A furniture and panel works lifts framed panels off stacks, turns them and stands them upright on a finishing line. Two people do this by hand today, with back injuries and scratched faces. It needs a hand-guided pneumatic lifting manipulator on overhead rails, so that one person can place each panel and the floor stays clear. The works has compressed air in the bay but no electrical supply.

The panels are 1,400 × 850 × 42 mm. They may be touched only on their 40 mm rim, which has a groove 16 mm wide and 13 mm deep round the middle of its edge. The building contractor suspends the runway from the roof. Losing the air supply, or any hose, must not drop the panel.

| Need | Target or limit |
|---|---|
| Yearly volume | 40 |
| Payload; greatest working radius | 60 kg; 3.15 m |
| Height of the panel's top face above the floor | 450 to 1,500 mm |
| Turning the panel upright | 90° |
| Travel along the bay | at least 2.2 m, at up to 1 m/s |
| Swing about the overhead carriage | at least 300° |
| Push to move the rated load | at most 100 N |
| Height of the operator's hands | 0.8 to 1.6 m |
| Push or pull the handle must bear | 250 N |
| Life | 375,000 cycles (150 a shift, 10 years) |
| Air supply | 7 bar, G1/2; vessels to EN 286 |
| Room for the runway | 6.0 × 2.0 m, top at most 5.6 m above the floor |
| Mass without panel | at most 1,000 kg |
| Works cost | at most €28,000, with little money for tooling |

# The design

**What 60 kg at 3.15 m does to everything above it**

I allow 77 kg for the mast, handle and gripper, so 137 kg hangs at the end of the reach. That alone gives 137 × 9.81 × 3.15 = 4.2 kN m about the column. Arms, head and forearm bring it to about 6.4 kN m. This moment turns with the arm, so it reverses in the column and lifts one side of the trolley.

**Rigid arm, balanced by air**

A rope balancer would be cheaper. But an upright panel's centre lies 192 mm from the tilt pin, and 60 kg there makes 113 N m, which a rope cannot hold. A counterweight on a 0.5 m tail would need 3,500 / (9.81 × 0.5) = 710 kg and would break the mass limit. I choose a rigid parallelogram arm held by an air cylinder. The operator supplies all the other motion, except tilting and gripping.

The reach is 50 mm to the arm pivots, 1,400 of arm, 102 to the elbow and 1,600 of forearm: 3,152 mm with the arm level. An elbow lets the operator work close to the column as well.

**Two rails, 1.2 m apart**

The worst carriage carries about 5.4 kN with the arm on the diagonal. If one axle took it all, each of its two wheels would see 2.7 kN against a rating of 3.5. With a 0.5 m gauge it would be over 4 kN. The opposite carriage lifts with about 2.4 kN, so each has two counter-rollers under the rail, 0.6 mm clear. Side rollers guide in one rail only. In the other the wheels float 4 mm each way and take up gauge error.

At 1 m/s about 620 kg carries 310 J. The two shock absorbers at each end take 680 J apiece over 48 mm, so either can stop the trolley alone.

**A column whose load reverses**

The column is 193.7 mm tube with a 12.5 mm wall. Its section modulus is 303 cm³, so 6.4 kN m gives 21.1 MPa, or a range of 42.2 as the arm swings round. For a flange weld of fatigue class 40 that is 2,000,000 × (40/42.2)³ = 1,700,000 reversals. The usual 1.35 on stress for a weld overhead leaves 1,700,000 / 1.35³ = 690,000. A 168 mm tube with an 11 mm wall has 200 cm³ and would be left with only 200,000. The flanges are 300 mm across, so that the bolt heads clear the weld round the tube.

Below it a hollow spindle turns in two opposed taper roller bearings. Their load centres are about 190 mm apart, so each takes some 34 kN, well inside its static rating. A toothed dog and a sliding striker limit the swing to 350°.

**Lifting evenly over the whole height**

The load, tool, head and forearm ask for 211 × 9.81 × 1.4 = 2.9 kN m. With the arms and cylinder it is about 3.5. A 150 mm bore at 6 bar pushes 10.6 kN on a 377 mm lever and, less 5 % friction, gives 3.8 kN m. A 125 mm bore would give only 2.6.

The cylinder lies under the arm. Its anchor is placed so that the lever shrinks as the load's moment does: 325 mm at 30° down and 342 at 25° up. Divided by the cosine, both stay within 0.6 % of 377. One pressure therefore balances the load at every height.

The upper arm is a 100 × 100 × 6 box because the forearm, standing square to it, twists it with about 2.5 kN m: 24 MPa in the walls. The lower arm keeps the head upright and takes the lift's stop rod, for which two flat bars are enough. Each takes up to about 8.4 kN in compression and would buckle at 17.8 even if pinned at both ends. The upper head pivot has a 35 mm pin because that same twist puts some 27 kN on each of its bearings. The other arm pivots have 25 mm pins.

**Forearm and elbow**

The forearm is 82.5 × 8 tube, bent once and welded into a socket. At the hub it carries about 2.5 kN m, or 78 MPa. It still sags by some tenths of a degree, so three screws in its flange level the tool. The elbow swings 150° each way to a peg in a polyurethane sleeve.

**Holding the panel by its groove**

Four acetal jaws enter the groove. Guided cylinders pull each pair inward with 830 N. Pointed fingers centre the panel, and two of them carry it when it is upright, on steel cores. The 63 mm tilt cylinder gives at least 1,870 N × 98 mm = 183 N m, which I rate at 160 to allow for friction, against about 150 needed. Its two stroke ends are the level and upright stops.

The handle is 960 mm tall. With the panel at 450 mm its top is at 1.33 m, and with the panel at 1,500 mm its foot is at 1.42 m, so some of it is always within reach. Button boxes sit high and low on it.

**Air that fails safe**

A filter regulator feeds a 10-litre reservoir through a non-return valve. A relay valve fills the lift cylinder to a pilot pressure set at the tool. One regulator is set for the empty tool, the other for the load, and the second acts only while the jaws hold a panel. Loss of pressure in the reservoir or in any line to the tool shuts a blocking valve at the cylinder and applies the slew and elbow brakes. A burst valve in the port guards the lift hose. Check valves hold the jaws and the tilt.

A coiled hose follows the trolley along a guide wire, and a loop crosses the slewing joint. From there the lines run inside arm and forearm, through a three-way rotary joint into the mast.

**Making forty a year**

The cost aim rules out patterns and dies for the arm's joints. Plates are laser-cut, tubes sawn, bosses turned, and the parts welded. In the fork, arms and head, pin holes and bearing bores are finished after welding, so both sides line up. Column, fork, arms and head are S355; forearm, mast, gripper frame and runway beams are S235. The slew and swivel spindles are turned in C45, the elbow's in S355 because it is welded to the forearm. Pins are cut from ground shaft, boxes folded from 1.5 mm sheet. The rails are sawn from 6063 extrusion. One caliper serves both disc brakes and one carriage plate all four corners. Cylinders, bearings, valves, wheels and the reservoir are bought.

**Assembly and service**

The runway goes up first. The trolley runs in from one end before the end caps close it. Then come column, slewing joint, fork, arms, head with forearm, cylinder, reservoir and main box, mast, tool box, handle and gripper. The arm pivots have grease nipples, except the lower one at the head, whose bearings come greased. The slew and elbow housings leave an edge behind the lower cup for a puller, and a hand hole in the mast reaches the rotary joint.

**Check against the brief**

- Volume 40: met by the processes chosen.
- 60 kg: not shown yet. 3.5 of 3.8 kN m is a margin of only 8 %, on estimated masses and friction, so the parts are to be weighed and the full lift tried at 6 bar.
- 3.15 m: met as the greatest radius, 50 + 1,400 + 102 + 1,600 = 3,152 mm with the arm level. It falls to 2.96 m at the bottom and 3.02 at the top.
- Panel height: met, 377 to 1,669 mm.
- 90° tilt: the cylinder's stroke gives the full angle, but 160 N m against about 150 is a thin margin, so tilting the rated load is to be tested.
- Travel: met, 2.44 m. Stopping from 1 m/s: to be tested. Two shock absorbers of 170 J would have to share the 310 J, and an arm reaching out to one side loads one more than the other. So each is a size that takes 680 J.
- Swing: met, 350°. The shock absorbers that its stops need may take up to 50° of it.
- Push: rails one metre apart would just miss it, with 102 N from 12.8 kN of wheel load at 0.8 % rolling resistance when the arm is square to them. At 1.2 m that is 102 / 1.2 = 85 N. The most is 102 / 1.12 = 91 N, with the arm along the rails, as the carriages on each rail are 1.12 m apart; to be tested with the hose in tow. Up or down, the 5 % friction allowed for the lift makes 0.05 × 3,500 / 1.4 = 125 N, so it is missed there. Lower-friction seals must bring the lift to 100 × 1.4 / 3,500 = 4 %, less the 0.6 % by which the balance strays, so 3.4 %. The cylinder is a low-friction one already, so whether better seals reach that, with rod end and relay valve counted in, is to be tested.
- Hand height: met for the handle and, button by button, for the high or the low boxes at any height, but missed for the middle box. Its upper button rises above 1.6 m once the panel passes 1.21 m, and its lower one sinks to 0.78 m with the panel at 450 mm. Its two buttons must be repeated low on the handle, and the box and the rung above it must move up 20 mm. With the panel at its highest only 180 mm of the left strut lies below 1.6 m, and the box there and another with two buttons need 80 + 140 = 220. How the low boxes share the struts, and how two more air lines reach them, has to be worked out.
- 250 N on the handle: met. Pushed at its foot, one leg alone would see 250 × 0.96 = 240 N m, or 151 MPa, against the 235 at which S235 yields.
- Life: met at the column, 690,000 estimated with the factor of 1.35 on stress. Other welds to be worked out and tested, first those of the slew sleeve and upper arm, where the load reverses too.
- Air: met, 7 bar at G1/2, reservoir to EN 286.
- No drop after loss of air or a hose: to be tested.
- Panel touched only on its rim: met. Jaws, fingers and rests keep to the rim. Straight under the frame beam the load sensor's plunger would touch the face 65 mm inside it, so the sensor hangs from a short arm 65 + 20 = 85 mm further out, at mid-rim.
- Runway room: met, about 5.15 × 1.95 m, top at 5.09 m.
- Mass: open. 960 kg is estimated, and the 40 left must cover the swing's shock absorbers, the added buttons and any stronger slew brake and rail clamp; to be added up again with them, then weighed.
- Cost: not costed. Welded joints, shared parts and catalogue pneumatics serve it.

Weak spots still open: the brakes stop drift, not a firm push. The slew brake's 195 N m is only 62 N at full reach, and the trolley has no brake. The works must be asked whether that is enough for parking; if not, a stronger slew brake and a rail clamp are needed. The swing stops I don't accept: they hold a steady push, but the load and tool at 30° a second carry about 190 J, too much for their small pads. Operators won't always slow down in time, so shock absorbers on a longer radius must replace the pads, sized for the arms' energy too. They must clear the brake caliper and the supply hose, which sweep round there. At the same speed the elbow's sleeve would see 137 × 1.6² × 0.524² / 2 = 48 J from load and tool alone, and whether it can take that has to be worked out.

**Open points**

The model that follows has none of these changes yet.

- To change before release: shock absorbers for the swing, lift seals, buttons.
- To settle before release: the cost, the mass, the parking brakes, the elbow's sleeve, the welds, and every test named above, first of all that no panel drops.

design.py (build123d, millimetres) builds the pieces and their assembly, and ends with product, the parts list, where each made piece names the folder of its shop programs. Its other words: bodies: what moves as one, the first standing still; joins: how the copies of a body hold; joints: a tree, each at 0 in the pose drawn; stops: copies that meet at the end of a range; loops: pins that close a linkage; springs: their two ends; cables: drawn only; order: each copy with the way it comes from, and how far; show: about six seconds of the product at work; stands: false if it is held, hung or bolted down; mounted: what a wall, door or bench holds; carries: the load of its use; yearly: how many are made in a year; spec: the ratings, loads, sizes and flows of such a product; turn: leaves its place by turning; drives: what moves each axis; tools: tool points with their payload. Part 1 of 5:

FILE: design.py
"""Hand-guided pneumatic manipulator on an overhead trolley: 60 kg at 3.15 m, with a tilting gripper for flat frames."""

import math
from collections import defaultdict
from contextlib import contextmanager

from build123d import *


# ---------------------------------------------------------------- standards
PITCH = {4: 0.7, 5: 0.8, 6: 1, 8: 1.25, 10: 1.5, 12: 1.75, 16: 2, 20: 2.5}
CLEAR = {5: 5.5, 6: 6.6, 8: 9, 10: 11, 12: 13.5, 16: 17.5}
CAP_HEAD = {5: (8.5, 4), 6: (10, 5), 8: (13, 6), 10: (16, 8), 12: (18, 10), 16: (24, 14)}  # ISO 4762: head, key
HEXAGON = {6: (10, 4, 5.2), 8: (13, 5.3, 6.8), 10: (16, 6.4, 8.4), 12: (18, 7.5, 10.8), 16: (24, 10, 14.8)}  # ISO 4017, 4032: flats, head, nut
SHOULDER = {16: (12, 18, 24, 11, 8), 20: (16, 22, 30, 14, 10)}  # ISO 7379: thread, its length, head, its height, key
PIPE = {"G1/8": (9.73, 0.907, 5.5), "G1/4": (13.16, 1.337, 7), "G3/8": (16.66, 1.337, 8), "G1/2": (20.96, 1.814, 10)}  # ISO 228: diameter, pitch, stud
TAPER = {  # ISO 355: bore, outside, width, cone, cup, corner, roller, rollers, cup angle, roller angle, apex, apex to roller
    "30216": (80, 140, 28.25, 26, 22, 2, 14.1, 21, 15.996, 14.195, -202.961, 224.28),
    "30214": (70, 125, 26.25, 24, 21, 1.5, 12.9, 20, 15.996, 14.144, -179.922, 199.5),
    "30212": (60, 110, 23.75, 22, 19, 1.5, 11.8, 19, 14.931, 13.126, -170.172, 187.151),
    "30210": (50, 90, 21.75, 20, 17, 1.5, 9.4, 20, 15.996, 14.12, -127.99, 143.474),
    "32008": (40, 68, 19, 19, 14.5, 1, 6.6, 22, 13.856, 12.358, -114.304, 126.157)}
LOCK_NUT = {70: (2, 92, 12), 50: (1.5, 70, 11), 40: (1.5, 58, 9)}  # ISO 2982: pitch, outside, height
ROD_END = {16: (16, 21, 15, 38, 28.58, 64, 28, 22, 22, 8), 25: (24, 31, 22, 60, 42.86, 94, 42, 33.5, 36, 12)}  # ISO 12240-4
THIN_NUT = 8  # ISO 4035, M16
CLINCH = (5.4, 7.9, 2)  # self-clinching nut M4: shank, body, height
PLAIN_WASHER, LARGE_WASHER = (13, 24, 2.5), (13, 37, 3)  # ISO 7089 and 7093, M12: bore, outside, thickness
NEEDLES = {25: (32, 34, 42), 35: (42, 46, 50)}  # HN 2520 and HN 3520 by their pins: outside, needles, thrust washer
DOWEL, DOWEL_PLAY = (8, 24), 0.5  # ISO 2338: tight in one flange, free in the other
EDGE = 0.5  # lead-in on turned pieces
RELIEF_W = 4.15  # thread relief
SEAT_FIT, CUP_FIT = 0.02, 0.03  # bearing seats: m6 on spindles, N7 in housings
WELD_GAP = 0.25  # round a boss that is welded into a hole
BIG_SLEEVE, SMALL_SLEEVE, MEMBER_SLEEVE = (18, 2), (13, 2), (25, 4)  # keep bolts from crushing hollow sections
PLUG_TIGHT = 0.2  # plastic plugs in hollow sections hold by barbed ribs that fold over; drawn smooth
SOFT_TIGHT, BUSH_TIGHT = 0.5, 0.1  # polyurethane: buffers that hold by their grip alone, and bushes that are shut in
STRIP_T, STRIP_R, STRIP_W = 6, 6, 40  # bent flats
SHEET_T, SHEET_R = 1.5, 1.5  # boxes

# ---------------------------------------------------------------- the pose
SLEW_AT, LIFT_AT, ELBOW_AT, TURN_AT = -20, -3, 90, -25
LIFT_LOW, LIFT_HIGH = -30, 25  # arm from level
TILT_RANGE = 90

# ---------------------------------------------------------------- runway
RAIL_GAUGE, RAIL_Z, RAIL_W, RAIL_H, RAIL_FAR = 1200, 4725, 120, 140, 2050
RAIL_L = 4000
RAIL_MOUTH, RAIL_LIP, RAIL_ROOM, RAIL_ROOF, RAIL_WALL = 27, 22, 84, 100, 5  # inside
SLOT_MOUTH, SLOT_LIP, SLOT_W, SLOT_DEEP, SLOT_UP = 11, 3, 22, 12, 30
CAP_T, CAP_SCREWS = 10, (100, 121)
SHOCK_D, SHOCK_PITCH, SHOCK_L, SHOCK_BODY, SHOCK_IN = 45, 1.5, 195, 120, 100  # shock absorbers; one alone can stop the trolley
WIRE_OUT, WIRE_UP, WIRE_D = 240, 40, 6  # the hose's guide wire, from the left rail
SLOT_BAR = (190, 20, 10)
HANGER_IN, HANGER_OUT, HANGER_W, HANGER_T = 115, 235, 190, 12  # on site the rails are levelled with shims over these plates
HANGER_BOLTS, HANGER_PAIR, STAY_OUT, STAY_KNEE = (-90, 100), 144, 200, 66
CROSS_BEAM, CROSS_L, CROSS_YS, END_BEAM_Y = (100, 100, 4), 1900, (-1580, 20, 1620), 2800
LONG_BEAM, LONG_L, LONG_X, LONG_FAR = (80, 80, 4), 4900, 835, 3100
SADDLE, CLAMP_W, CLAMP_BOLTS = (230, 180, 12), 150, (100, 140)
INLET_L, INLET_H, INLET_T, INLET_X = 300, 150, 6, 290
INLET_NECK, INLET_NECK_L, INLET_TAP = 27, 18, 14  # the valve's bulkhead neck, M27 x 1.5 with G1/2 inside
HANGER_Z = RAIL_Z + RAIL_H
CROSS_Z = HANGER_Z + HANGER_T
SADDLE_Z = CROSS_Z + CROSS_BEAM[1]
LONG_Z = SADDLE_Z + SADDLE[2]

# ---------------------------------------------------------------- trolley and column
TROLLEY_Z = 4620
SIDE_MEMBER, SIDE_L = (70, 100, 6), 1100
DRAIN_D, DRAIN_PAIR = 12, 540
CHANNEL, CHANNEL_Y = (70, 100, 8), 290
CORNER, CORNER_H, CORNER_HOLE, CORNER_PAIR = (80, 80, 10), 76, 50, 40
CARRIAGE_T, CARRIAGE_IN, CARRIAGE_OUT, CARRIAGE_LOW, CARRIAGE_TOP = 15, 400, 720, -95, 85
CARRIAGE_LEDGE, CARRIAGE_STEP, CARRIAGE_BOLTS = 4, 42, (425, 520)
FITTED_D, FITTED_L = 16, 90  # the carriages hang on shoulder screws in reamed holes
WHEEL_D, WHEEL_W, WHEEL_BORE, WHEEL_YS, COUNTER_Y, COUNTER_GAP = 70, 24, 15, (480, 640), 620, 0.6
AXLE_D, AXLE_MID, AXLE_TIGHT, AXLE_PLAY = 22, 28, 0.04, 0.3
CLIP_T, CLIP_GROOVE, CLIP_SLOT, CLIP_EDGE = 1, 14.3, 1.1, 2  # DIN 471 15 x 1
GUIDE_D, GUIDE_W, GUIDE_IN = 24, 12, 22  # in the left rail only; in the right one the wheels float 4 each way
LUG_W, LUG_OUT, LUG_EYE, TOW_L, TOW_HOLES = 70, 80, 25, 320, (678, 698)
PLATE, PLATE_BOLTS = (580, 560, 20), (250, 250)
UNION_UP, UNION_THREAD = 65, 20
COLUMN_D, COLUMN_WALL, COLUMN_FOOT = 193.7, 12.5, 3525  # a heavy wall, as slewing reverses the bending in its flange welds
FLANGE_D, FLANGE_T, FLANGE_PCD, FLANGE_N = 300, 20, 255, 8
JACK_PCD = 275  # four screws in the plate set the column plumb before its bolts are tightened
SIDE_X = RAIL_GAUGE / 2 - CARRIAGE_T / 2 - SIDE_MEMBER[0]
BOLT_UP = TROLLEY_Z + SIDE_MEMBER[1] / 2 - RAIL_Z
WHEEL_UP = RAIL_LIP + WHEEL_D / 2
AXLES = [*[(y, WHEEL_UP) for y in WHEEL_YS], (COUNTER_Y, -WHEEL_D / 2 - COUNTER_GAP)]
PLATE_Z = TROLLEY_Z + CHANNEL[2]
COLUMN_L = PLATE_Z - COLUMN_FOOT - 2 * FLANGE_T

# ---------------------------------------------------------------- slewing joint
SLEEVE_Z, SLEEVE_D, SLEEVE_PILOT, SLEEVE_L, SLEEVE_BORE, SLEEVE_PCD = 3412, 180, 143, 206, 112, 160
SLEW_SEAL, SLEW_LOW, SLEW_HIGH = (100, 140, 12), 14, 178  # from the sleeve's foot: seal, lower cone's back, upper cup's back
SLEW_COLLAR, SLEW_COLLAR_H, SLEW_PCD, SLEW_SPIGOT, SLEW_SPIGOT_H = 140, 38, 112, 60, 6
SPINDLE_BORE, SLEW_RELIEF = 25, 124  # behind the lower cup the relief clears the cage and leaves an edge for a puller
DISC_D, DISC_T, PEG_R, PEG_N = 340, 6, 106, 12
DOG_L, DOG_BASE, DOG_T, TOOTH = 74, 10, 20, 8  # the slew stop: a tooth on the disc meets one on the fork's striker
STRIKER, STRIKER_GAP, BUFFER_PAD, EAR_T = (40, 30, 39), 0.5, (40, 30, 20), 15  # it slides on a shoulder screw, 6 each way into a pad; drawn at rest
PAD_R, PAD_D, PAD_T, PAD_GAP, PUCK_H, PUCK_GAP = 155, 30, 5, 1, 16, 1
CALIPER_IN, CALIPER_OUT, CALIPER_W, CALIPER_JAW, CALIPER_THROAT = 35, 70, 80, 24, 19
SLIDE_X, SLIDE_PAIR, SLIDE_D, SLIDE_L, SLIDE_PLAY = 53, 48, 16, 60, 0.1  # the caliper floats on two shoulder screws
SPRING_WIRE, SPRING_D, SPRING_COILS, SPRING_FREE, SPRING_L = 1.6, 21, 4, 40, 26  # 32 N each; they hold it against the screws' heads
BRACKET_T, BRACKET_W, BRACKET_WINDOW = 15, 116, 80
BRAKE_BORE, BRAKE_E, BRAKE_L, BRAKE_TG, BRAKE_ROD, BRAKE_WH, BRAKE_PORT = 63, 75.5, 59, 56.5, 16, 8, 8.2  # ISO 21287, 63 x 10
THROAT = DISC_T / 2 + PAD_GAP + PAD_T
CALIPER_BASE = DISC_T / 2 + PUCK_GAP + PUCK_H + BRAKE_WH
BRACKET_Z = -CALIPER_BASE - SPRING_L

# ---------------------------------------------------------------- fork and parallelogram
TOP_Z, TOP_T, TOP_W, FORK_BACK, FORK_FRONT = 3330, 25, 270, -115, 115
FORK_IN, CHEEK_T, CHEEK_HEEL, CHEEK_TOE, BACK_T = 112, 15, 2800, (90, 2775), 10
CHEEK_WAIST, CHEEK_NOSE = 2960, (270, 2875, 2785)
PIVOT_Y, PIVOT_Z, ARM_GAP, ARM_L = 50, 3240, 190, 1400
ANCHOR, TRUNNION = (125, 2870), (235, 2824)  # from this anchor the lift stays within 0.6 % over the whole stroke
ARM_BOX, ARM_TAIL, ARM_PORT = (100, 100, 6), 45, -30
BAR_T, BAR_H, BAR_END, BAR_X = 15, 60, 80, 94
BAR_ROOT, BAR_TAPER = 90, (380, 640)  # deeper where the stop rod pushes
PIN_D, BOSS_D, BOSS_BORE, THRUST_T, END_PLAY = 25, 48, 28, 4, 0.8
HEAD_PIN_D, HEAD_BOSS_D, HEAD_BOSS_BORE = 35, 50, 37  # this pivot takes the forearm's whole rolling moment
NEEDLE_L, NEEDLE_SINK, NIPPLE_X, NIPPLE_HOLE = 20, 1, 68, 20
WASHER_D, WASHER_T = 45, 5
ROD_LUG, ROD_LUG_T, ROD_LUG_L = (1250, -90), 12, 220
LINK_AT, LINK_W, LINK_T, LINK_OUT, TIE_D, LINK_BUSH = 330, 50, 10, 1, 40, 35  # elastic bushes take up the welded centres' error
STOP_AT, STOP_BOSS, STOP_X, STOP_L, STOP_SCREW = 200, 40, -150, 330, 60
TRUNNION_D, TRUNNION_FLATS, TRUNNION_BORE, TRUNNION_PAD = 44, 28, 22, (60, 12)
BUFFER_D, BUFFER_H, BUFFER_BORE, STOP_NUT = 40, 16, 17, (36, 14)  # the buffers' necks guide the rod
LIFT_BORE, LIFT_STROKE, LIFT_E, LIFT_CAP, LIFT_BODY, LIFT_TG, LIFT_ROD, LIFT_NOSE = 150, 400, 166, 55, 580, 130, 40, 50
LIFT_EYE, LIFT_EYE_T, LIFT_EYE_X, LIFT_SPARE, LIFT_NUT = 100, 20, 30, 25, 12
BURST_L = 36  # the hose-burst valve in the cylinder's port
BREATHER_D, BREATHER_WALL, BREATHER_R, BREATHER_OUT, BREATHER_DROP = 12, 1.5, 36, 100, 200
HEAD_IN, HEAD_T, HEAD_R, HEAD_FRONT, HEAD_BROW = 64, 12, 32, 160, 85
FORK_BOSS_L = 2 * (FORK_IN - THRUST_T) - END_PLAY
HEAD_BOSS_L = 2 * (HEAD_IN - THRUST_T) - END_PLAY
BAR_BOSS_L = 2 * (BAR_X - HEAD_IN - HEAD_T - THRUST_T) - END_PLAY
FORK_PIN_L, HEAD_PIN_L = 2 * (FORK_IN + CHEEK_T), 2 * (HEAD_IN + HEAD_T)
BAR_PIN_L = 2 * (2 * BAR_X - HEAD_IN - HEAD_T)
ROD_PIN_L = ROD_END[25][1] + 2 * (THRUST_T + END_PLAY + ROD_LUG_T)

# ---------------------------------------------------------------- elbow and forearm, heights from the head's lower pin
ELBOW_OUT, ELBOW_DISC, ELBOW_PCD = 102, -69, 90
ELBOW_FOOT, ELBOW_L, ELBOW_BORE, ELBOW_RELIEF = -51, 157, 80, 96
ELBOW_SEAL, ELBOW_LOW, ELBOW_HIGH = (70, 110, 8), 10, 116
HUB_D, HUB_H, HUB_FLOOR, HUB_WAY = 110, 125, 14, 40  # the forearm sits in a socket and is welded all round
LID_T, LID_PCD = 4, 110
ELBOW_SWING, ELBOW_PEG_R, ELBOW_PEG_D, ELBOW_PEG_TOP = 150, 92, 24, -36  # the stop: a peg on the hub passes freely through the disc
PEG_SLEEVE, PEG_EAR, LUG_T, LUG_Z = (44, 26), (50, 20), 25, -60
FOREARM_D, FOREARM_WALL, FOREARM_L, FOREARM_Z, FOREARM_DROP, FOREARM_R = 82.5, 8, 1600, -140, 385, 125
WRIST_D, WRIST_T, WRIST_PCD, WRIST_N = 136, 12, 112, 6

# ---------------------------------------------------------------- tool, heights from the forearm's flange
SWIVEL_D, SWIVEL_L, SWIVEL_FLANGE, SWIVEL_BORE = 92, 195, 22, 60
SWIVEL_SEAL, SWIVEL_LOW, SWIVEL_HIGH = (50, 68, 8), 10, 115
SWIVEL_FOOT, SWIVEL_FOOT_T, SWIVEL_GAP, SWIVEL_PCD = 104, 16, 7, 84
ROTARY_D, ROTARY_H, ROTARY_FLANGE, ROTARY_T, ROTARY_TAB = 50, 60, 80, 5, (31, 8)
ROTARY_STEM, ROTARY_FLAT, ROTARY_OUT, HAND_HOLE, HAND_DOWN = 27, 11.5, 20, 36, 45  # its stem ends in the mast, at a hand hole
MAST, MAST_PLATE, MAST_TAIL = (60, 60, 4), (110, 12), 30
WRIST_BRAKE_Z, WRIST_BRAKE_T = -170, 12
TILT_Z, TILT_BOSS_D, TILT_IN, TILT_LUG_T = -1265, 40, 40, 10
TILT_LEVER, TILT_ANCHOR, TILT_EAR = (-100, 100), (-90, 563), 19.5  # from the tilt pin: the cylinder's two ends are the stops, level and upright
TILT_BORE, TILT_STROKE, TILT_E, TILT_BODY, TILT_CAP, TILT_TG, TILT_WH, TILT_FL = 63, 200, 75, 321, 40.5, 56.5, 37, 32  # ISO 15552
BUSH, SPACER_D, SPACER_BORE = (20, 23, 16.5, 30, 1.5), 22, 16.25
HANDLE_Z, HANDLE_Y, HANDLE_W, HANDLE_H, HANDLE_D, HANDLE_WALL, HANDLE_R = -555, -540, 506, 960, 32, 2.5, 70
HANDLE_ARM, HANDLE_PLATE, HANDLE_BOLTS = (40, 40, 3), (100, 50, 12), 72
STRUT, STRUT_X, RUNG_Z, RUNG, SILL_T = (25, 25), 160, -433, (20, 15), 6
HANDLE_POST_L, POST_FOOT = 440, (80, 130, 12)
BUTTON_BOX, BUTTON_PITCH = (70, 80, 45), 60
BUTTON_BOXES = [(-1, -95, 1), (1, -95, 2), (-1, -520, 2), (-1, -875, 1), (1, -870, 2)]  # side, height under the handle's top, buttons
BOX_POST, BOX_POST_Y, BOX_SEAT = (25, 25, 2), -323, (120, 66, 6)
BOX_BACK, BOX_BACK_BOLTS = (100, 150, 6), (70, 125)
MAST_TOP = -SWIVEL_L - SWIVEL_GAP - SWIVEL_FOOT_T - MAST_PLATE[1]
MAST_L = MAST_TOP - TILT_Z + MAST_TAIL
MAST_PORT = 280
STRUT_Y = HANDLE_Y + HANDLE_D / 2
STRUT_L = HANDLE_H + STRUT[0] / 2

# ---------------------------------------------------------------- gripper, heights from the tilt pin
FRAME_BAR, FRAME_TOP, FRAME_L, FRAME_Y = (40, 40, 2), -55, 1320, 320  # upright, the frame leaves 25 for fingers at the mast
LOAD, LOAD_TOP, LOAD_RIM, LOAD_GROOVE = (1400, 850, 42), -171, 40, (16, 13)
GRIP_STROKE, GRIP_BLOCK, GRIP_BARREL, GRIP_NOSE, GRIP_BOLTS, GRIP_RODS = 50, (120, 90, 45), 170, 12, (30, 90), 62
JAW, JAW_TOE, JAW_BAR, JAW_Y, JAW_PLATE = (45, 60, 95), 7, (820, 45, 15), 380, (56, 34, 3)
TOE_RAMP, TOE_ANGLE, TOE_CLEAR = 8, 30, 1.5  # the toes find the groove with the frame half a degree out of level
FINGER_D, FINGER_L, FINGER_POINT, FINGER_X, FINGER_ARM_T = 28, 190, 45, 585, 10
FINGER_CORE, FINGER_PLAY, FINGER_PIN, FINGER_PIN_AT = (20, 150), 0.25, (5, 26), 50  # a steel core carries the upright load
SENSOR_X = 20
GRIP_Z = FRAME_TOP - FRAME_BAR[1] - GRIP_BLOCK[2] / 2
JAW_X = LOAD[0] / 2 - LOAD_GROOVE[1]
GRIP_X = JAW_X - JAW_BAR[2] - GRIP_NOSE - 20  # the guide block's front face
FINGER_Y = LOAD[1] / 2 + FINGER_D / 2 + 1
JAW_Z = LOAD_TOP - (LOAD[2] - LOAD_GROOVE[0]) / 2 - JAW_TOE
JAW_RECESS = LOAD_TOP - JAW_Z + 12
REST_Y, REST_L = (LOAD[1] - LOAD_RIM) / 2, FRAME_TOP - LOAD_TOP - (LOAD_GROOVE[0] - JAW_TOE - TOE_CLEAR)  # set down on the rim, the toes stand just over the groove's floor

# ---------------------------------------------------------------- air
MAIN_BOX, MAIN_BOX_Z, TOOL_BOX, TOOL_BOX_AT = (280, 375, 144), 2990, (300, 250, 89), (-290, -315)
DOOR_D, DOOR_GAP, HINGE_L, HINGE_SCREW, LOCK_IN, LOCK_L, CATCH = 20, 1, 160, 9, 46, 25, (40, 16, 2)
CATCH_GAP, MAIN_OPENS, TOOL_OPENS = 0.5, 159.8, 112.4  # one door opens until its hinge screws meet, the other as far as the handle
TORQUE_HINGE, TORQUE_KNUCKLE, TORQUE_SCREWS, TORQUE_X = (40, 40, 5), 11, 25, 60  # two friction hinges hold the tool box's door where it is left
MAIN_PANEL, MAIN_BOLTS, TOOL_PANEL, TOOL_BOLTS = (240, 340, 8), (190, 300), (260, 210, 8), (230, 180)
WINDOW_D, WINDOW_UP = 50, 135
WINDOW_WALL = BACK_T + SHEET_T + MAIN_PANEL[2]
GROMMET, GROMMET_BORE, LARGE_GROMMET, MAIN_DEPTH, TOOL_DEPTH = 20, 15, (25, 4), 110, 74
MAIN_GROMMETS = {"supply": ("top", 40), "tank": ("top", 70), "brake": ("top", 105)}
TOOL_GROMMETS = {"left": ("left", 55), "right": ("right", 84), "feed": ("right", 55), "trim": ("bottom", -126), "grip": ("bottom", -98), "tilt": ("bottom", 126)}
GAUGE_AT, GAUGE_D = (105, -82), 49
FILTER_UP, FILTER_DEPTH, FILTER_BOLTS, MAIN_SILENCER, TOOL_SILENCER, MAIN_VENT = -12, 90, 80, -160, 100, 75
TANK_D, TANK_L, TANK_DOME, TANK_WALL, TANK_AT = 170, 530, 55, 3, (232, -5, 2870)
TANK_FEET, TANK_BOLTS, TANK_BOSSES = (90, 280), 190, (65, 365)
STUB_H = 14
LOGIC_ROWS = {12: [("button 0", 4), ("button 1", 4), ("button 2", 4), ("button 3", 4), ("sensor", 4), None, None, None, ("vent", 8), ("wrist", 4), ("button 4", 4), ("button 5", 4), ("button 6", 4), ("button 7", 4)],
              -12: [("trim", 6), ("grip", 6), ("release", 4), ("load", 4), None, None, ("empty", 6), None, ("up", 4), ("tilt", 6), ("down", 4), ("run", 4), ("in", 8)]}
VALVES = {  # bought blocks: size, knob (diameter, height), ports (x, y, tube)
    "Distributor": ((190, 34, 34), None, {"guard": (-74, 0, 4), "brake": (-58, 0, 6), "tool": (-40, 0, 8), "relay": (-14, 0, 12), "in": (40, 0, 12), "tank": (70, 0, 12)}),
    "Relay valve": ((90, 70, 54), None, {"in": (25, -10, 12), "out": (-25, 10, 12), "pilot": (0, 20, 4), "guard": (14, 20, 4), "vent": (-18, -18, 8)}),
    "Pressure guard": ((70, 36, 34), (20, 24), {"in": (-14, 0, 4), "sense": (0, 0, 4), "out": (14, 0, 4)}),
    "Brake valve": ((110, 28, 24), None, {"in": (-34, 0, 6), "signal": (-16, 0, 4), "elbow": (0, 0, 6), "slew": (16, 0, 6), "lift": (34, 0, 4)}),
    "Precision regulator": ((56, 46, 44), (34, 44), {"in": (-12, 10, 6), "out": (12, -10, 4)}),
    "Selector valve": ((84, 28, 24), None, {"loaded": (-24, 0, 6), "signal": (-12, 0, 4), "out": (0, 0, 4), "gauge": (12, 0, 4), "empty": (24, 0, 4)}),
    "Tool valve": ((84, 28, 24), None, {"a": (-24, 0, 6), "in": (-8, 0, 6), "signal": (8, 0, 4), "b": (24, 0, 6)}),
    "Tilt valve": ((84, 28, 24), None, {"up": (-24, 0, 4), "in": (-12, 0, 6), "down": (0, 0, 4), "a": (12, 0, 6), "b": (24, 0, 6)}),
    "Logic block": ((230, 48, 24), None, {port[0]: (14 * k - 91, y, port[1]) for y, row in LOGIC_ROWS.items() for k, port in enumerate(row) if port}),
    "Jaw manifold": ((110, 36, 24), None, {k: (18 * k, 0, 6) for k in range(-2, 3)})}
MAIN_VALVES = {"supply": ("Distributor", 0, 85), "relay": ("Relay valve", 0, -120), "supply guard": ("Pressure guard", -75, -45), "pilot guard": ("Pressure guard", 60, -45), "brakes": ("Brake valve", 0, 25)}
TOOL_VALVES = {"logic": ("Logic block", 0, 58), "grip": ("Tool valve", -82, -2), "tilt": ("Tilt valve", 82, -2), "selector": ("Selector valve", -62, -50), "empty": ("Precision regulator", 15, -72)}
TRIM, TRIM_KNOB, TRIM_BOLTS, FILTER_KNOB = (75, 70, 44), (56, 55), 44, (44, 75)
COIL_D, COIL_TURNS, COIL_FAR, COIL_NEAR = 150, 16, 1830, 570

# ================================================================ features
X, Y, Z, NX, NY, NZ = (1, 0, 0), (0, 1, 0), (0, 0, 1), (-1, 0, 0), (0, -1, 0), (0, 0, -1)
UP, DOWN = (Align.CENTER, Align.CENTER, Align.MIN), (Align.CENTER, Align.CENTER, Align.MAX)
SIDES = (-1, 1)
WORLD = Location()


def at(frame, point, z=Z, x=None):
    """A place at a point of a frame, with its z and x along the given ways."""
    return frame * Location(Plane(point, x_dir=x or (Y if abs(Vector(z).X) > 0.9 else X), z_dir=z))


def polar(r, degrees):
    return r * math.cos(math.radians(degrees)), r * math.sin(math.radians(degrees))


def ring_of(pcd, count, start=0):
    return [polar(pcd / 2, start + 360 * k / count) for k in range(count)]


def grid_of(wide, high):
    return [(i * wide / 2, j * high / 2) for i in SIDES for j in SIDES]


def on(points, z):
    return [(*p, z) for p in points]


def boss(d, length, points, way=Z, mode=Mode.ADD):
    with Locations(*[at(WORLD, p, way) for p in points]):
        Cylinder(d / 2, length, align=UP, mode=mode)


def hole(d, depth, points, way=Z):
    boss(d, depth, points, way, Mode.SUBTRACT)


def blind_hole(d, depth, points, way):
    """A hole that ends in the drill's point."""
    hole(d, depth, points, way)
    with Locations(*[at(WORLD, Vector(p) + Vector(way) * depth, way) for p in points]):
        Cone(d / 2, 0, 0.3 * d, align=UP, mode=Mode.SUBTRACT)


def tapped(d, depth, points, way):
    """A blind thread, drilled three pitches deeper."""
    hole(d, depth, points, way)
    blind_hole(d - PITCH[d], depth + 3 * PITCH[d], points, way)


def block(x, y, z, mode=Mode.ADD):
    """A box between two values on each axis."""
    with Locations((sum(x) / 2, sum(y) / 2, sum(z) / 2)):
        Box(abs(x[1] - x[0]), abs(y[1] - y[0]), abs(z[1] - z[0]), mode=mode)


def both(size):
    return -size / 2, size / 2


def hexagon(flats, z0, z1, mode=Mode.ADD):
    with BuildSketch(Plane.XY.offset(z0)) as sketch:
        RegularPolygon(flats / 2, 6, major_radius=False)
    extrude(sketch.sketch, amount=z1 - z0, dir=Z, mode=mode)


def half_section(points):
    """The face of (radius, z) points, to revolve about z."""
    return Face(Wire.make_polygon([(r, 0, z) for r, z in points]))


def stepped(start, outside, inside=(), edge=EDGE):
    """The half section of a turned piece. Each step is (diameter, z of its end); open corners get a lead-in."""
    def side(steps, way):
        sizes = [way * d for d, _ in steps]
        points, z0 = [], start
        for k, (d, z1) in enumerate(steps):
            lead = edge * (sizes[k] > max(sizes[:k], default=-1e9))
            tail = edge * (sizes[k] > max(sizes[k + 1:], default=-1e9))
            r = d / 2
            points += [(r - way * lead, z0), (r, z0 + lead)] if lead else [(r, z0)]
            points += [(r, z1 - tail), (r - way * tail, z1)] if tail else [(r, z1)]
            z0 = z1
        return points
    return half_section(side(outside, 1) + (side(inside, -1)[::-1] if inside else [(0, outside[-1][1]), (0, start)]))


def outline(points, radius=0):
    """A flat outline; a corner may carry its own radius as a third number."""
    with BuildSketch() as sketch:
        Polygon(*[p[:2] for p in points], align=None)
        for p in points:
            if r := p[2] if len(p) > 2 else radius:
                fillet(sketch.vertices().sort_by_distance((*p[:2], 0))[0], r)
    return sketch.sketch


def plate(wide, high, thick, radius=4):
    with BuildSketch() as sketch:
        RectangleRounded(wide, high, radius)
    extrude(sketch.sketch, amount=thick)


def flat(points, thick, radius=0):
    extrude(outline(points, radius), amount=thick, dir=Z)


def box_tube(section, length):
    wide, high, wall = section
    with BuildSketch() as sketch:
        RectangleRounded(wide, high, 2 * wall)
        RectangleRounded(wide - 2 * wall, high - 2 * wall, wall, mode=Mode.SUBTRACT)
    extrude(sketch.sketch, amount=length)


def sleeve(size, length):
    boss(size[0], length, [(0, 0, 0)])
    hole(size[0] - 2 * size[1], length, [(0, 0, 0)])


def bent(points, thick, radius, plane=Plane.XY):
    """The section of a strip whose middle runs through the points, with this inner bend radius."""
    corners = [Vector(*p) for p in points]
    ways = [(b - a).normalized() for a, b in zip(corners, corners[1:])]
    normals = [Vector(-w.Y, w.X) for w in ways]
    mitres = [normals[0], *((a + b) / (1 + a.dot(b)) for a, b in zip(normals, normals[1:])), normals[-1]]
    turns = [0, *(math.copysign(1, a.cross(b).Z) for a, b in zip(ways, ways[1:])), 0]
    faces = [[((c + m * s * thick / 2).X, (c + m * s * thick / 2).Y, abs(t) * (radius + thick * (s * t < 0))) for c, m, t in zip(corners, mitres, turns)] for s in SIDES]
    return plane * outline(faces[0] + faces[1][::-1])


def bent_tube(d, wall, points, radius):
    with BuildLine() as path:
        FilletPolyline(*points, radius=radius)
    with BuildSketch(Plane(points[0], z_dir=Vector(points[1]) - Vector(points[0]))) as section:
        Circle(d / 2)
        Circle(d / 2 - wall, mode=Mode.SUBTRACT)
    sweep(section.sketch, path=path.line)


def tray(wide, high, deep):
    """A folded tray: its back on z = 0, four walls that meet corner to corner for a weld."""
    out = SHEET_R + SHEET_T
    for span, length, plane in ((wide, high, Plane.XZ), (high, wide, Plane.YZ)):
        half = span / 2 - SHEET_T / 2
        extrude(bent([(-half, deep), (-half, SHEET_T / 2), (half, SHEET_T / 2), (half, deep)], SHEET_T, SHEET_R, plane), amount=length / 2 - out, both=True)
    for s in SIDES:
        block((s * wide / 2, s * (wide / 2 - SHEET_T)), both(high - 2 * SHEET_T - 0.4), (out + 2, deep))
        block(both(wide - 2 * SHEET_T - 0.4), (s * high / 2, s * (high / 2 - SHEET_T)), (out + 2, deep))


def wall_spot(size, wall, along, depth):
    """A point on the outside of a box's wall, and the way out."""
    way = {"top": Y, "bottom": NY, "left": NX, "right": X}[wall]
    return ((way[0] * size[0] / 2, along, depth) if way[0] else (along, way[1] * size[1] / 2, depth)), way


def wall_hole(d, size, wall, along, depth):
    point, way = wall_spot(size, wall, along, depth)
    hole(d, SHEET_T, [point], -Vector(way))


def stub(tube, point, way=Z):
    """A push-in socket on a bought unit."""
    boss(tube + 6, STUB_H, [point], way)
    hole(tube + 0.2, STUB_H + 4, [Vector(point) - Vector(way) * 4], way)


def swing(point, degrees):
    """A point of an arm, turned about the arm's pivot."""
    c, s = polar(1, degrees)
    return point[0] * c - point[1] * s, point[0] * s + point[1] * c


def lift_line(degrees):
    """Length and slope of the lift cylinder, pin to pin, at an angle of the arm."""
    y, z = swing(ROD_LUG, degrees)
    y, z = PIVOT_Y + y - ANCHOR[0], PIVOT_Z + z - ANCHOR[1]
    return math.hypot(y, z), math.degrees(math.atan2(z, y))


def stop_line(degrees):
    """The same for the stop rod, from its trunnion."""
    y, z = polar(STOP_AT, degrees)
    y, z = PIVOT_Y + y - TRUNNION[0], PIVOT_Z - ARM_GAP + z - TRUNNION[1]
    return math.hypot(y, z), math.degrees(math.atan2(z, y))


def tilt_line(degrees):
    """The same for the tilt cylinder, from its anchor on the mast."""
    y, z = swing(TILT_LEVER, degrees)
    y, z = y - TILT_ANCHOR[0], z - TILT_ANCHOR[1]
    return math.hypot(y, z), math.degrees(math.atan2(z, y))


# ================================================================ runway
def rail_section():
    """Outline and voids of the rail: wheels run on the two lips, T-slots take the hangers."""
    x, room, mouth = RAIL_W / 2, RAIL_ROOM / 2, RAIL_MOUTH / 2
    lip, floor, recess = x - SLOT_LIP, x - SLOT_LIP - SLOT_DEEP, x - 6

    def slot(z):
        a, b = SLOT_MOUTH / 2, SLOT_W / 2
        return [(x, z - a), (lip, z - a), (lip, z - b), (floor, z - b), (floor, z + b), (lip, z + b), (lip, z + a), (x, z + a)]
    low, high, top = SLOT_UP + 15, RAIL_H - SLOT_UP - 15, RAIL_H - SLOT_LIP
    inside = [(room, RAIL_ROOF), (room, high + 1), (recess - RAIL_WALL, high - 5), (recess - RAIL_WALL, low + 4), (room, low), (room, RAIL_LIP), (mouth, RAIL_LIP), (mouth, 0)]
    outside = [(x - 2, 0), (x, 2), *slot(SLOT_UP), (x, low), (recess, low + 6), (recess, high - 6), (x, high), *slot(RAIL_H - SLOT_UP), (x, RAIL_H - 2), (x - 2, RAIL_H)]
    half = inside + outside + [(SLOT_MOUTH / 2, RAIL_H), (SLOT_MOUTH / 2, top), (SLOT_W / 2, top), (SLOT_W / 2, top - SLOT_DEEP)]
    rooms = [(mouth + RAIL_WALL, room - 4, RAIL_WALL, RAIL_LIP - RAIL_WALL), (SLOT_W / 2 + 4, room - 1, RAIL_ROOF + RAIL_WALL, RAIL_H - RAIL_WALL)]
    rooms += [(-b, -a, c, d) for a, b, c, d in rooms] + [(*both(SLOT_W), RAIL_ROOF + RAIL_WALL, top - SLOT_DEEP - 4)]
    return half + [(-a, b) for a, b in half[::-1]], [[(a, c), (b, c), (b, d), (a, d)] for a, b, c, d in rooms]


CAP_HOLES = [(x, y + RAIL_H / 2) for x, y in grid_of(*CAP_SCREWS)]


def make_rail():
    rim, voids = rail_section()
    with BuildPart() as part:
        flat(rim, RAIL_L)
        for void in voids:
            extrude(outline(void), amount=RAIL_L, dir=Z, mode=Mode.SUBTRACT)
        tapped(8, 20, on(CAP_HOLES, 0), Z)
        tapped(8, 20, on(CAP_HOLES, RAIL_L), NZ)
    return part.part


def make_end_cap(arm=False):
    x = RAIL_W / 2
    reach = [(-x, WIRE_UP + 45, 8), (-WIRE_OUT - 20, WIRE_UP + 18, 12), (-WIRE_OUT - 20, WIRE_UP - 18, 12), (-x, WIRE_UP - 18, 8)]
    with BuildPart() as part:
        flat([(-x, -2), (x, -2), (x, RAIL_H + 2), (-x, RAIL_H + 2), *(reach if arm else [])], CAP_T, 4)
        hole(CLEAR[8], CAP_T, on(CAP_HOLES + [(-WIRE_OUT, WIRE_UP)] * arm, 0))
        hole(SHOCK_D, CAP_T, [(0, WHEEL_UP, 0)])
    return part.part


def make_guide_cap():
    return make_end_cap(arm=True)


def make_slot_bar():
    with BuildPart() as part:
        plate(*SLOT_BAR)
        hole(10, SLOT_BAR[2], [(s * HANGER_PAIR / 2, 0, 0) for s in SIDES])
    return part.part


def make_hanger_plate():
    with BuildPart() as part:
        flat([(-HANGER_IN, -HANGER_W / 4), (-RAIL_W / 2, -HANGER_W / 2), (HANGER_OUT, -HANGER_W / 2), (HANGER_OUT, HANGER_W / 2), (-RAIL_W / 2, HANGER_W / 2), (-HANGER_IN, HANGER_W / 4)], HANGER_T, 10)
        hole(CLEAR[12], HANGER_T, [(x, 0, 0) for x in HANGER_BOLTS])
        hole(CLEAR[10], HANGER_T, [(0, s * HANGER_PAIR / 2, 0) for s in SIDES])
        hole(10, HANGER_T, [(STAY_OUT, s * HANGER_PAIR / 2, 0) for s in SIDES])
    return part.part


def make_hanger_stay():
    x, y = RAIL_W / 2 + STRIP_T / 2, RAIL_H - STRIP_T / 2
    with BuildPart() as part:
        extrude(bent([(x, SLOT_UP - 20), (x, STAY_KNEE), (x + y - STAY_KNEE, y), (STAY_OUT + 20, y)], STRIP_T, STRIP_R), amount=STRIP_W / 2, both=True)
        hole(CLEAR[10], STRIP_T, [(RAIL_W / 2, SLOT_UP, 0)], X)
        hole(CLEAR[10], STRIP_T, [(STAY_OUT, RAIL_H, 0)], NY)
    return part.part


def make_long_beam():
    with BuildPart() as part:
        box_tube(LONG_BEAM, LONG_L)
    return part.part


def make_end_beam():
    with BuildPart() as part:
        box_tube(CROSS_BEAM, CROSS_L)
    return part.part


def make_cross_beam():
    with BuildPart() as part:
        box_tube(CROSS_BEAM, CROSS_L)
        hole(BIG_SLEEVE[0] + WELD_GAP, CROSS_BEAM[1], [(0, -CROSS_BEAM[1] / 2, CROSS_L / 2 + s * (RAIL_GAUGE / 2 + x)) for s in SIDES for x in HANGER_BOLTS], Y)
    return part.part


def make_beam_sleeve():
    with BuildPart() as part:
        sleeve(BIG_SLEEVE, CROSS_BEAM[1])
    return part.part


def make_saddle():
    with BuildPart() as part:
        plate(*SADDLE, 8)
        hole(12, SADDLE[2], on(grid_of(*CLAMP_BOLTS), 0))
    return part.part


def make_beam_clamp():
    with BuildPart() as part:
        plate(CLAMP_W, *SADDLE[1:], 8)
        hole(CLEAR[12], SADDLE[2], on(grid_of(*CLAMP_BOLTS), 0))
    return part.part


INLET_PORT = (-30, INLET_H - 45)


def make_inlet_bracket():
    with BuildPart() as part:
        flat([(0, 0), (0, INLET_H, 8), (-60, INLET_H, 8), (-60, 100, 8), (-INLET_L + 60, 70, 20), (-INLET_L, 15, 8), (-INLET_L, 0)], INLET_T)
        extrude(outline([(-75, 20), (-75, 72), (-INLET_L + 70, 50), (-INLET_L + 40, 20)], 6), amount=INLET_T, dir=Z, mode=Mode.SUBTRACT)
        hole(INLET_NECK + 0.5, INLET_T, [(*INLET_PORT, 0)])
    return part.part


# ================================================================ trolley and column
CORNER_YS = [s * (CHANNEL_Y - CHANNEL[2] - CORNER_HOLE) for s in SIDES]
PLATE_HOLES = [(k * PLATE_BOLTS[0], s * PLATE_BOLTS[1]) for k in (-1, 0, 1) for s in SIDES]
FLANGE_HOLES = ring_of(FLANGE_PCD, FLANGE_N, 180 / FLANGE_N)
FLANGE_DOWELS, COLUMN_JACKS = ring_of(FLANGE_PCD, 2), ring_of(JACK_PCD, 4, 45)
GUIDE_YS = (CARRIAGE_IN + GUIDE_IN, CARRIAGE_OUT - GUIDE_IN)


def make_side_member():
    """Its outer side toward +x. Each bolt's sleeve passes one wall and bears on the other."""
    x = SIDE_MEMBER[0] / 2
    carriages = [(-x, 0, SIDE_L / 2 + s * y) for s in SIDES for y in CARRIAGE_BOLTS]
    corners = [(x, s * CORNER_PAIR / 2, SIDE_L / 2 + y) for s in SIDES for y in CORNER_YS]
    with BuildPart() as part:
        box_tube(SIDE_MEMBER, SIDE_L)
        for d, points, way in ((FITTED_D, carriages, X), (CLEAR[12], corners, NX)):
            hole(d, SIDE_MEMBER[0], points, way)
            hole(MEMBER_SLEEVE[0] + WELD_GAP, SIDE_MEMBER[2], points, way)
        hole(DRAIN_D, SIDE_MEMBER[1], [(0, -SIDE_MEMBER[1] / 2, SIDE_L / 2 + y) for y in both(DRAIN_PAIR)], Y)
    return part.part


def make_member_sleeve():
    with BuildPart() as part:
        sleeve(MEMBER_SLEEVE, SIDE_MEMBER[0] - SIDE_MEMBER[2])
    return part.part


def channel_section():
    wide, high, wall = CHANNEL
    return [(0, 0), (wide, 0), (wide, wall), (wall + 2, wall), (wall, wall + 2), (wall, high - wall - 2), (wall + 2, high - wall), (wide, high - wall), (wide, high), (0, high)]


def make_cross_member():
    with BuildPart() as part:
        flat(channel_section(), 2 * SIDE_X)
        hole(CLEAR[12], CHANNEL[2], [(0, CHANNEL[1] / 2 + s * CORNER_PAIR / 2, z) for s in SIDES for z in (CORNER_HOLE, 2 * SIDE_X - CORNER_HOLE)], X)
        hole(CLEAR[12], CHANNEL[2], [(CHANNEL_Y - PLATE_BOLTS[1], 0, SIDE_X + k * PLATE_BOLTS[0]) for k in (-1, 0, 1)], Y)
        hole(UNION_THREAD, CHANNEL[2], [(0, UNION_UP, SIDE_X)], X)
    return part.part


def make_corner_angle():
    leg, _, wall = CORNER
    with BuildPart() as part:
        flat([(0, 0), (leg, 0), (leg, wall), (wall, wall), (wall, leg), (0, leg)], CORNER_H)
        hole(CLEAR[12], wall, [(CORNER_HOLE, 0, (CORNER_H + s * CORNER_PAIR) / 2) for s in SIDES], Y)
        hole(CLEAR[12], wall, [(0, CORNER_HOLE, (CORNER_H + s * CORNER_PAIR) / 2) for s in SIDES], X)
    return part.part


def make_carriage_plate():
    a, b = CARRIAGE_IN + CARRIAGE_STEP, CARRIAGE_OUT - CARRIAGE_STEP
    with BuildPart() as part:
        flat([(CARRIAGE_IN, CARRIAGE_LOW, 15), (CARRIAGE_OUT, CARRIAGE_LOW, 15), (CARRIAGE_OUT, CARRIAGE_LEDGE), (b, CARRIAGE_LEDGE), (b, CARRIAGE_TOP, 8),
              (a, CARRIAGE_TOP, 8), (a, CARRIAGE_LEDGE), (CARRIAGE_IN, CARRIAGE_LEDGE)], CARRIAGE_T, 3)
        hole(AXLE_D, CARRIAGE_T, on(AXLES, 0))
        hole(FITTED_D, CARRIAGE_T, [(y, BOLT_UP, 0) for y in CARRIAGE_BOLTS])
        hole(8, CARRIAGE_T, [(y, BOLT_UP, 0) for y in TOW_HOLES])
        tapped(8, 18, [(y, CARRIAGE_LEDGE, CARRIAGE_T / 2) for y in GUIDE_YS], NY)
    return part.part


CLIP_AT = AXLE_MID / 2 + WHEEL_W + AXLE_PLAY


def make_axle():
    end, journal = CLIP_AT + CLIP_SLOT + CLIP_EDGE, WHEEL_BORE - 0.04
    with BuildPart() as part:
        revolve(stepped(-end, [(journal, -CLIP_AT - CLIP_SLOT), (CLIP_GROOVE, -CLIP_AT), (journal, -AXLE_MID / 2), (AXLE_D + AXLE_TIGHT, AXLE_MID / 2),
                               (journal, CLIP_AT), (CLIP_GROOVE, CLIP_AT + CLIP_SLOT), (journal, end)]), Axis.Z)
    return part.part


def make_lifting_lug():
    x, y = SIDE_L / 2 + 20, STRIP_T / 2
    with BuildPart() as part:
        extrude(bent([(CARRIAGE_BOLTS[0] - 25, y), (x, y), (x, LUG_OUT)], STRIP_T, STRIP_R), amount=LUG_W / 2, both=True)
        hole(FITTED_D + 0.5, STRIP_T, [(b, 0, 0) for b in CARRIAGE_BOLTS], Y)
        hole(LUG_EYE, STRIP_T, [(x - y, LUG_OUT - LUG_EYE - 2, 0)], X)
    return part.part


def make_tow_bar():
    x, y = CARRIAGE_OUT + 12, STRIP_T / 2
    with BuildPart() as part:
        extrude(bent([(TOW_HOLES[0] - 14, y), (x, y), (x, TOW_L)], STRIP_T, STRIP_R), amount=STRIP_W / 2, both=True)
        hole(CLEAR[8], STRIP_T, [(b, 0, 0) for b in TOW_HOLES], Y)
    return part.part


def make_column_plate():
    with BuildPart() as part:
        plate(*PLATE, 10)
        hole(12, PLATE[2], on(PLATE_HOLES + COLUMN_JACKS, 0))
        hole(16, PLATE[2], on(FLANGE_HOLES, 0))
        hole(DOWEL[0], PLATE[2], on(FLANGE_DOWELS, 0))
    return part.part


def make_column():
    with BuildPart() as part:
        Cylinder(COLUMN_D / 2, COLUMN_L, align=UP)
        hole(COLUMN_D - 2 * COLUMN_WALL, COLUMN_L, [(0, 0, 0)])
    return part.part


def make_column_flange(bolt=CLEAR[16], dowel=DOWEL[0] + DOWEL_PLAY):
    with BuildPart() as part:
        Cylinder(FLANGE_D / 2, FLANGE_T, align=UP)
        hole(SLEEVE_PILOT + 0.6, FLANGE_T, [(0, 0, 0)])
        hole(bolt, FLANGE_T, on(FLANGE_HOLES, 0))
        hole(dowel, FLANGE_T, on(FLANGE_DOWELS, 0))
    return part.part


def make_sleeve_flange():
    return make_column_flange(bolt=16, dowel=DOWEL[0])


# ================================================================ the three upright joints
def spindle_steps(foot, seal, low, high, lower, upper):
    """From the seal's land to the thread's end, for a housing whose foot is at z = foot."""
    (d1, _, t1), (d2, _, t2) = TAPER[lower][:3], TAPER[upper][:3]
    pitch, _, nut = LOCK_NUT[d2]
    back = foot + high + t2
    middle = [(d1 + SEAT_FIT, foot + low + t1), ((d1 + d2) / 2, foot + high - 2)] if d1 > d2 else []
    return [(seal[0], foot + low), *middle, (d2 + SEAT_FIT, back - 3), (d2 - 1.6 * pitch, back - 3 + RELIEF_W), (d2, back + nut + 4)]


def housing_steps(low, high, bore, length, lower, upper, relief=None):
    return [(TAPER[lower][1] - CUP_FIT, low + TAPER[lower][2]), *([(relief, round(length / 2) - 5)] if relief else []), (bore, high), (TAPER[upper][1] - CUP_FIT, length)]


SLEW_PAIR, ELBOW_PAIR, SWIVEL_PAIR = ("30216", "30214"), ("30212", "30210"), ("32008", "32008")
SLEEVE_SHOULDER = COLUMN_FOOT - FLANGE_T - SLEEVE_Z
SLEW_HOLES, SLEEVE_HOLES = ring_of(SLEW_PCD, 8, 22.5), ring_of(SLEEVE_PCD, PEG_N, 180 / PEG_N)
HUB_HOLES, LID_HOLES = [polar(ELBOW_PCD / 2, a) for a in (-75, 75, -135, 135)], ring_of(LID_PCD, 3, 90)
WRIST_HOLES, FOOT_HOLES = ring_of(WRIST_PCD, WRIST_N), ring_of(SWIVEL_PCD, 4)
WRIST_JACKS = ring_of(WRIST_PCD, 3, 30)  # they level the tool against the forearm's sag
WRIST_DOWELS, FOOT_DOWELS = ring_of(WRIST_PCD, 3, 90)[:2], ring_of(SWIVEL_PCD, 2, 45)
SLEW_STEPS = spindle_steps(SLEEVE_Z - TOP_Z - TOP_T, SLEW_SEAL, SLEW_LOW, SLEW_HIGH, *SLEW_PAIR)
ELBOW_STEPS = spindle_steps(ELBOW_FOOT - ELBOW_DISC, ELBOW_SEAL, ELBOW_LOW, ELBOW_HIGH, *ELBOW_PAIR)
SWIVEL_STEPS = spindle_steps(SWIVEL_FOOT_T + SWIVEL_GAP, SWIVEL_SEAL, SWIVEL_LOW, SWIVEL_HIGH, *SWIVEL_PAIR)
HUB_PORT = FOREARM_Z - ELBOW_DISC


def make_slew_sleeve():
    with BuildPart() as part:
        revolve(stepped(0, [(SLEEVE_D, SLEEVE_SHOULDER), (SLEEVE_PILOT, SLEEVE_L)], housing_steps(SLEW_LOW, SLEW_HIGH, SLEEVE_BORE, SLEEVE_L, *SLEW_PAIR, SLEW_RELIEF), 1), Axis.Z)
        tapped(8, 18, on(SLEEVE_HOLES, 0), Z)
    return part.part


def make_slew_spindle():
    with BuildPart() as part:
        revolve(stepped(-SLEW_SPIGOT_H, [(SLEW_SPIGOT, 0), (SLEW_COLLAR, SLEW_COLLAR_H), *SLEW_STEPS], edge=1), Axis.Z)
        hole(SPINDLE_BORE, SLEW_SPIGOT_H + SLEW_STEPS[-1][1], [(0, 0, -SLEW_SPIGOT_H)])
        tapped(12, 24, on(SLEW_HOLES, 0), Z)
    return part.part


def brake_disc(centre, bolts):
    Cylinder(DISC_D / 2, DISC_T, align=UP)
    hole(centre, DISC_T, [(0, 0, 0)])
    hole(CLEAR[8], DISC_T, on(bolts, 0))
    hole(CLEAR[10], DISC_T, on(ring_of(2 * PEG_R, PEG_N, 180 / PEG_N), 0))


def make_slew_disc():
    with BuildPart() as part:
        brake_disc(SLEW_SEAL[1] + 2, SLEEVE_HOLES)
    return part.part


def make_elbow_disc():
    with BuildPart() as part:
        brake_disc(ELBOW_SEAL[0] + 0.5, HUB_HOLES)
        hole(ELBOW_PEG_D + 4, DISC_T, [(-ELBOW_PEG_R, 0, 0)])
    return part.part


BRAKE_HOLES = grid_of(BRAKE_TG, BRAKE_TG)
SLIDES = [(SLIDE_X, y) for y in both(SLIDE_PAIR)]


def make_caliper():
    """About the pad's centre in the disc's middle plane; x points away from the joint's axis."""
    with BuildPart() as part:
        block((-CALIPER_IN, CALIPER_OUT), both(CALIPER_W), (-CALIPER_BASE, CALIPER_JAW))
        block((-CALIPER_IN, CALIPER_THROAT), both(CALIPER_W), both(2 * THROAT), Mode.SUBTRACT)
        hole(PAD_D + 0.5, CALIPER_BASE - THROAT, [(0, 0, -CALIPER_BASE)])
        hole(8, CALIPER_JAW - THROAT, [(0, 0, THROAT)])
        tapped(6, 13, on(BRAKE_HOLES, -CALIPER_BASE), Z)
        hole(SLIDE_D + SLIDE_PLAY, CALIPER_BASE + CALIPER_JAW, on(SLIDES, -CALIPER_BASE))
        hole(SHOULDER[SLIDE_D][2] + 2, CALIPER_JAW, on(SLIDES, BRACKET_Z + SLIDE_L))
    return part.part


def make_caliper_spring():
    with BuildPart() as part:
        sleeve((SPRING_D, SPRING_WIRE), SPRING_L)
    return part.part


def caliper_bracket(root, wide):
    """In the caliper's x and y: a shelf round the cylinder, welded along its root."""
    x, y, edge = root - PAD_R, BRACKET_W / 2, BRACKET_WINDOW / 2
    side = [(x, wide / 2, 0), *([(-edge, y, 20)] if wide < BRACKET_W else []), (edge, y, 20), (CALIPER_OUT, edge, 10)]
    flat(side + [(a, -b, r) for a, b, r in side[::-1]], BRACKET_T)
    extrude(outline([(-edge, -edge, 3 * (x < -edge)), (edge, -edge), (edge, edge), (-edge, edge, 3 * (x < -edge))], 3), amount=BRACKET_T, dir=Z, mode=Mode.SUBTRACT)
    hole(SHOULDER[SLIDE_D][0], BRACKET_T, on(SLIDES, 0))


SLEW_DISC_Z = SLEEVE_Z - DISC_T / 2


def make_slew_bracket():
    with BuildPart() as part:
        caliper_bracket(-FORK_BACK, BRACKET_W)
    return part.part


def make_elbow_bracket():
    with BuildPart() as part:
        caliper_bracket(HEAD_IN + HEAD_T, 90)
    return part.part

PEGS = [polar(PEG_R, s * (180 - 180 / PEG_N)) for s in SIDES]
DOG_R = -PEGS[0][0] - DOG_T / 2
STRIKER_AT = (DOG_R + DOG_T / 2, 0, TOP_Z + TOP_T + 1 + BUFFER_PAD[1] / 2)
STRIKER_LOW = -BUFFER_PAD[1] / 2 - STRIKER_GAP
STRIKER_SPAN = STRIKER[1] + 2 * (BUFFER_PAD[2] + EAR_T)
LUG_HALF = ELBOW_PEG_R * math.sin(math.radians(ELBOW_SWING)) - PEG_SLEEVE[0] / 2
PEG_L = ELBOW_PEG_TOP - ELBOW_DISC + PEG_EAR[1]


def make_stop_dog():
    """Screwed under any two neighbouring holes of the slew disc."""
    with BuildPart() as part:
        block(both(DOG_L), (0, DOG_BASE), (0, DOG_T))
        block(both(TOOTH), (0, DOG_BASE + TOOTH), (0, DOG_T))
        hole(10, DOG_BASE, [(y, 0, DOG_T / 2) for _, y in PEGS], Y)
    return part.part


def make_stop_post():
    """About the striker's screw; one stands behind each pad."""
    x, y = BUFFER_PAD[0] / 2, BUFFER_PAD[1] / 2
    with BuildPart() as part:
        flat([(-x, -y - 1, 0), (x, -y - 1, 0), (x, y), (-x, y)], EAR_T, 3)
        hole(FITTED_D, EAR_T, [(0, 0, 0)])
    return part.part


def make_striker():
    """About its screw, which lies along y; the top plate keeps it upright."""
    top = STRIKER_LOW + STRIKER[2]
    with BuildPart() as part:
        block(both(STRIKER[0]), both(STRIKER[1]), (STRIKER_LOW, top - TOOTH))
        block(both(STRIKER[0]), both(TOOTH), (STRIKER_LOW, top))
        hole(FITTED_D + SLIDE_PLAY, STRIKER[1], [(0, -STRIKER[1] / 2, 0)], Y)
    return part.part


def make_buffer_pad():
    with BuildPart() as part:
        Box(*BUFFER_PAD, align=UP)
        hole(BUFFER_BORE, BUFFER_PAD[2], [(0, 0, 0)])
    return part.part


def make_stop_lug():
    """About the elbow's axis; its root fits round the housing."""
    with BuildPart() as part:
        flat([(-LUG_HALF, 0, 0), (LUG_HALF, 0, 0), (LUG_HALF, ELBOW_PEG_R + 10), (-LUG_HALF, ELBOW_PEG_R + 10)], LUG_T, 4)
        hole(2 * HEAD_IN, LUG_T, [(0, 0, 0)])
        fillet(part.edges().filter_by(Axis.Z).group_by(Axis.Y)[0], 1)
    return part.part


def make_peg_ear():
    """About the elbow's axis; its root fits round the hub, opposite the forearm."""
    y, end = PEG_EAR[0] / 2, -ELBOW_PEG_R - 22
    with BuildPart() as part:
        flat([(0, -y, 0), (0, y, 0), (end, y), (end, -y)], PEG_EAR[1], 20)
        hole(HUB_D, PEG_EAR[1], [(0, 0, 0)])
        fillet(part.edges().filter_by(Axis.Z).group_by(Axis.X)[-1], 1)
        hole(ELBOW_PEG_D + WELD_GAP, PEG_EAR[1], [(-ELBOW_PEG_R, 0, 0)])
    return part.part


def make_elbow_peg():
    with BuildPart() as part:
        revolve(stepped(0, [(ELBOW_PEG_D, PEG_L)], edge=1), Axis.Z)
    return part.part


def make_peg_sleeve():
    with BuildPart() as part:
        revolve(stepped(0, [PEG_SLEEVE]), Axis.Z)
        hole(ELBOW_PEG_D - SOFT_TIGHT, PEG_SLEEVE[1], [(0, 0, 0)])
    return part.part


def make_elbow_housing():
    with BuildPart() as part:
        revolve(stepped(0, [(2 * HEAD_IN, ELBOW_L)], housing_steps(ELBOW_LOW, ELBOW_HIGH, ELBOW_BORE, ELBOW_L, *ELBOW_PAIR, ELBOW_RELIEF), 1), Axis.Z)
        tapped(6, 12, on(LID_HOLES, ELBOW_L), NZ)
    return part.part


def make_elbow_spindle():
    with BuildPart() as part:
        revolve(stepped(-HUB_H, [(HUB_D, 0), *ELBOW_STEPS], edge=1), Axis.Z)
        hole(SPINDLE_BORE, HUB_H + ELBOW_STEPS[-1][1], [(0, 0, -HUB_H)])
        hole(FOREARM_D + WELD_GAP, HUB_D, [(HUB_FLOOR, 0, HUB_PORT)], X)
        hole(HUB_WAY, HUB_FLOOR, [(0, 0, HUB_PORT)], X)
        tapped(8, 18, on(HUB_HOLES, 0), NZ)
    return part.part


def make_elbow_lid():
    with BuildPart() as part:
        Cylinder(HEAD_IN - 1, LID_T, align=UP)
        hole(LARGE_GROMMET[0], LID_T, [(0, 0, 0)])
        hole(CLEAR[6], LID_T, on(LID_HOLES, 0))
    return part.part


FOREARM_PATH = [(HUB_FLOOR, 0, 0), (FOREARM_L, 0, 0), (FOREARM_L, 0, -FOREARM_DROP)]


def make_forearm():
    with BuildPart() as part:
        bent_tube(FOREARM_D, FOREARM_WALL, FOREARM_PATH, FOREARM_R)
    return part.part


def make_wrist_flange():
    with BuildPart() as part:
        Cylinder(WRIST_D / 2, WRIST_T, align=UP)
        hole(ROTARY_D + 2, WRIST_T, [(0, 0, 0)])
        block((0, ROTARY_TAB[0] + 1), both(ROTARY_TAB[1] + 0.6), (0, WRIST_T), Mode.SUBTRACT)  # holds the rotary joint's torque tab
        hole(CLEAR[10], WRIST_T, on(WRIST_HOLES, 0))
        hole(8, WRIST_T, on(WRIST_JACKS, 0))
        hole(DOWEL[0] + DOWEL_PLAY, WRIST_T, on(WRIST_DOWELS, 0))
    return part.part
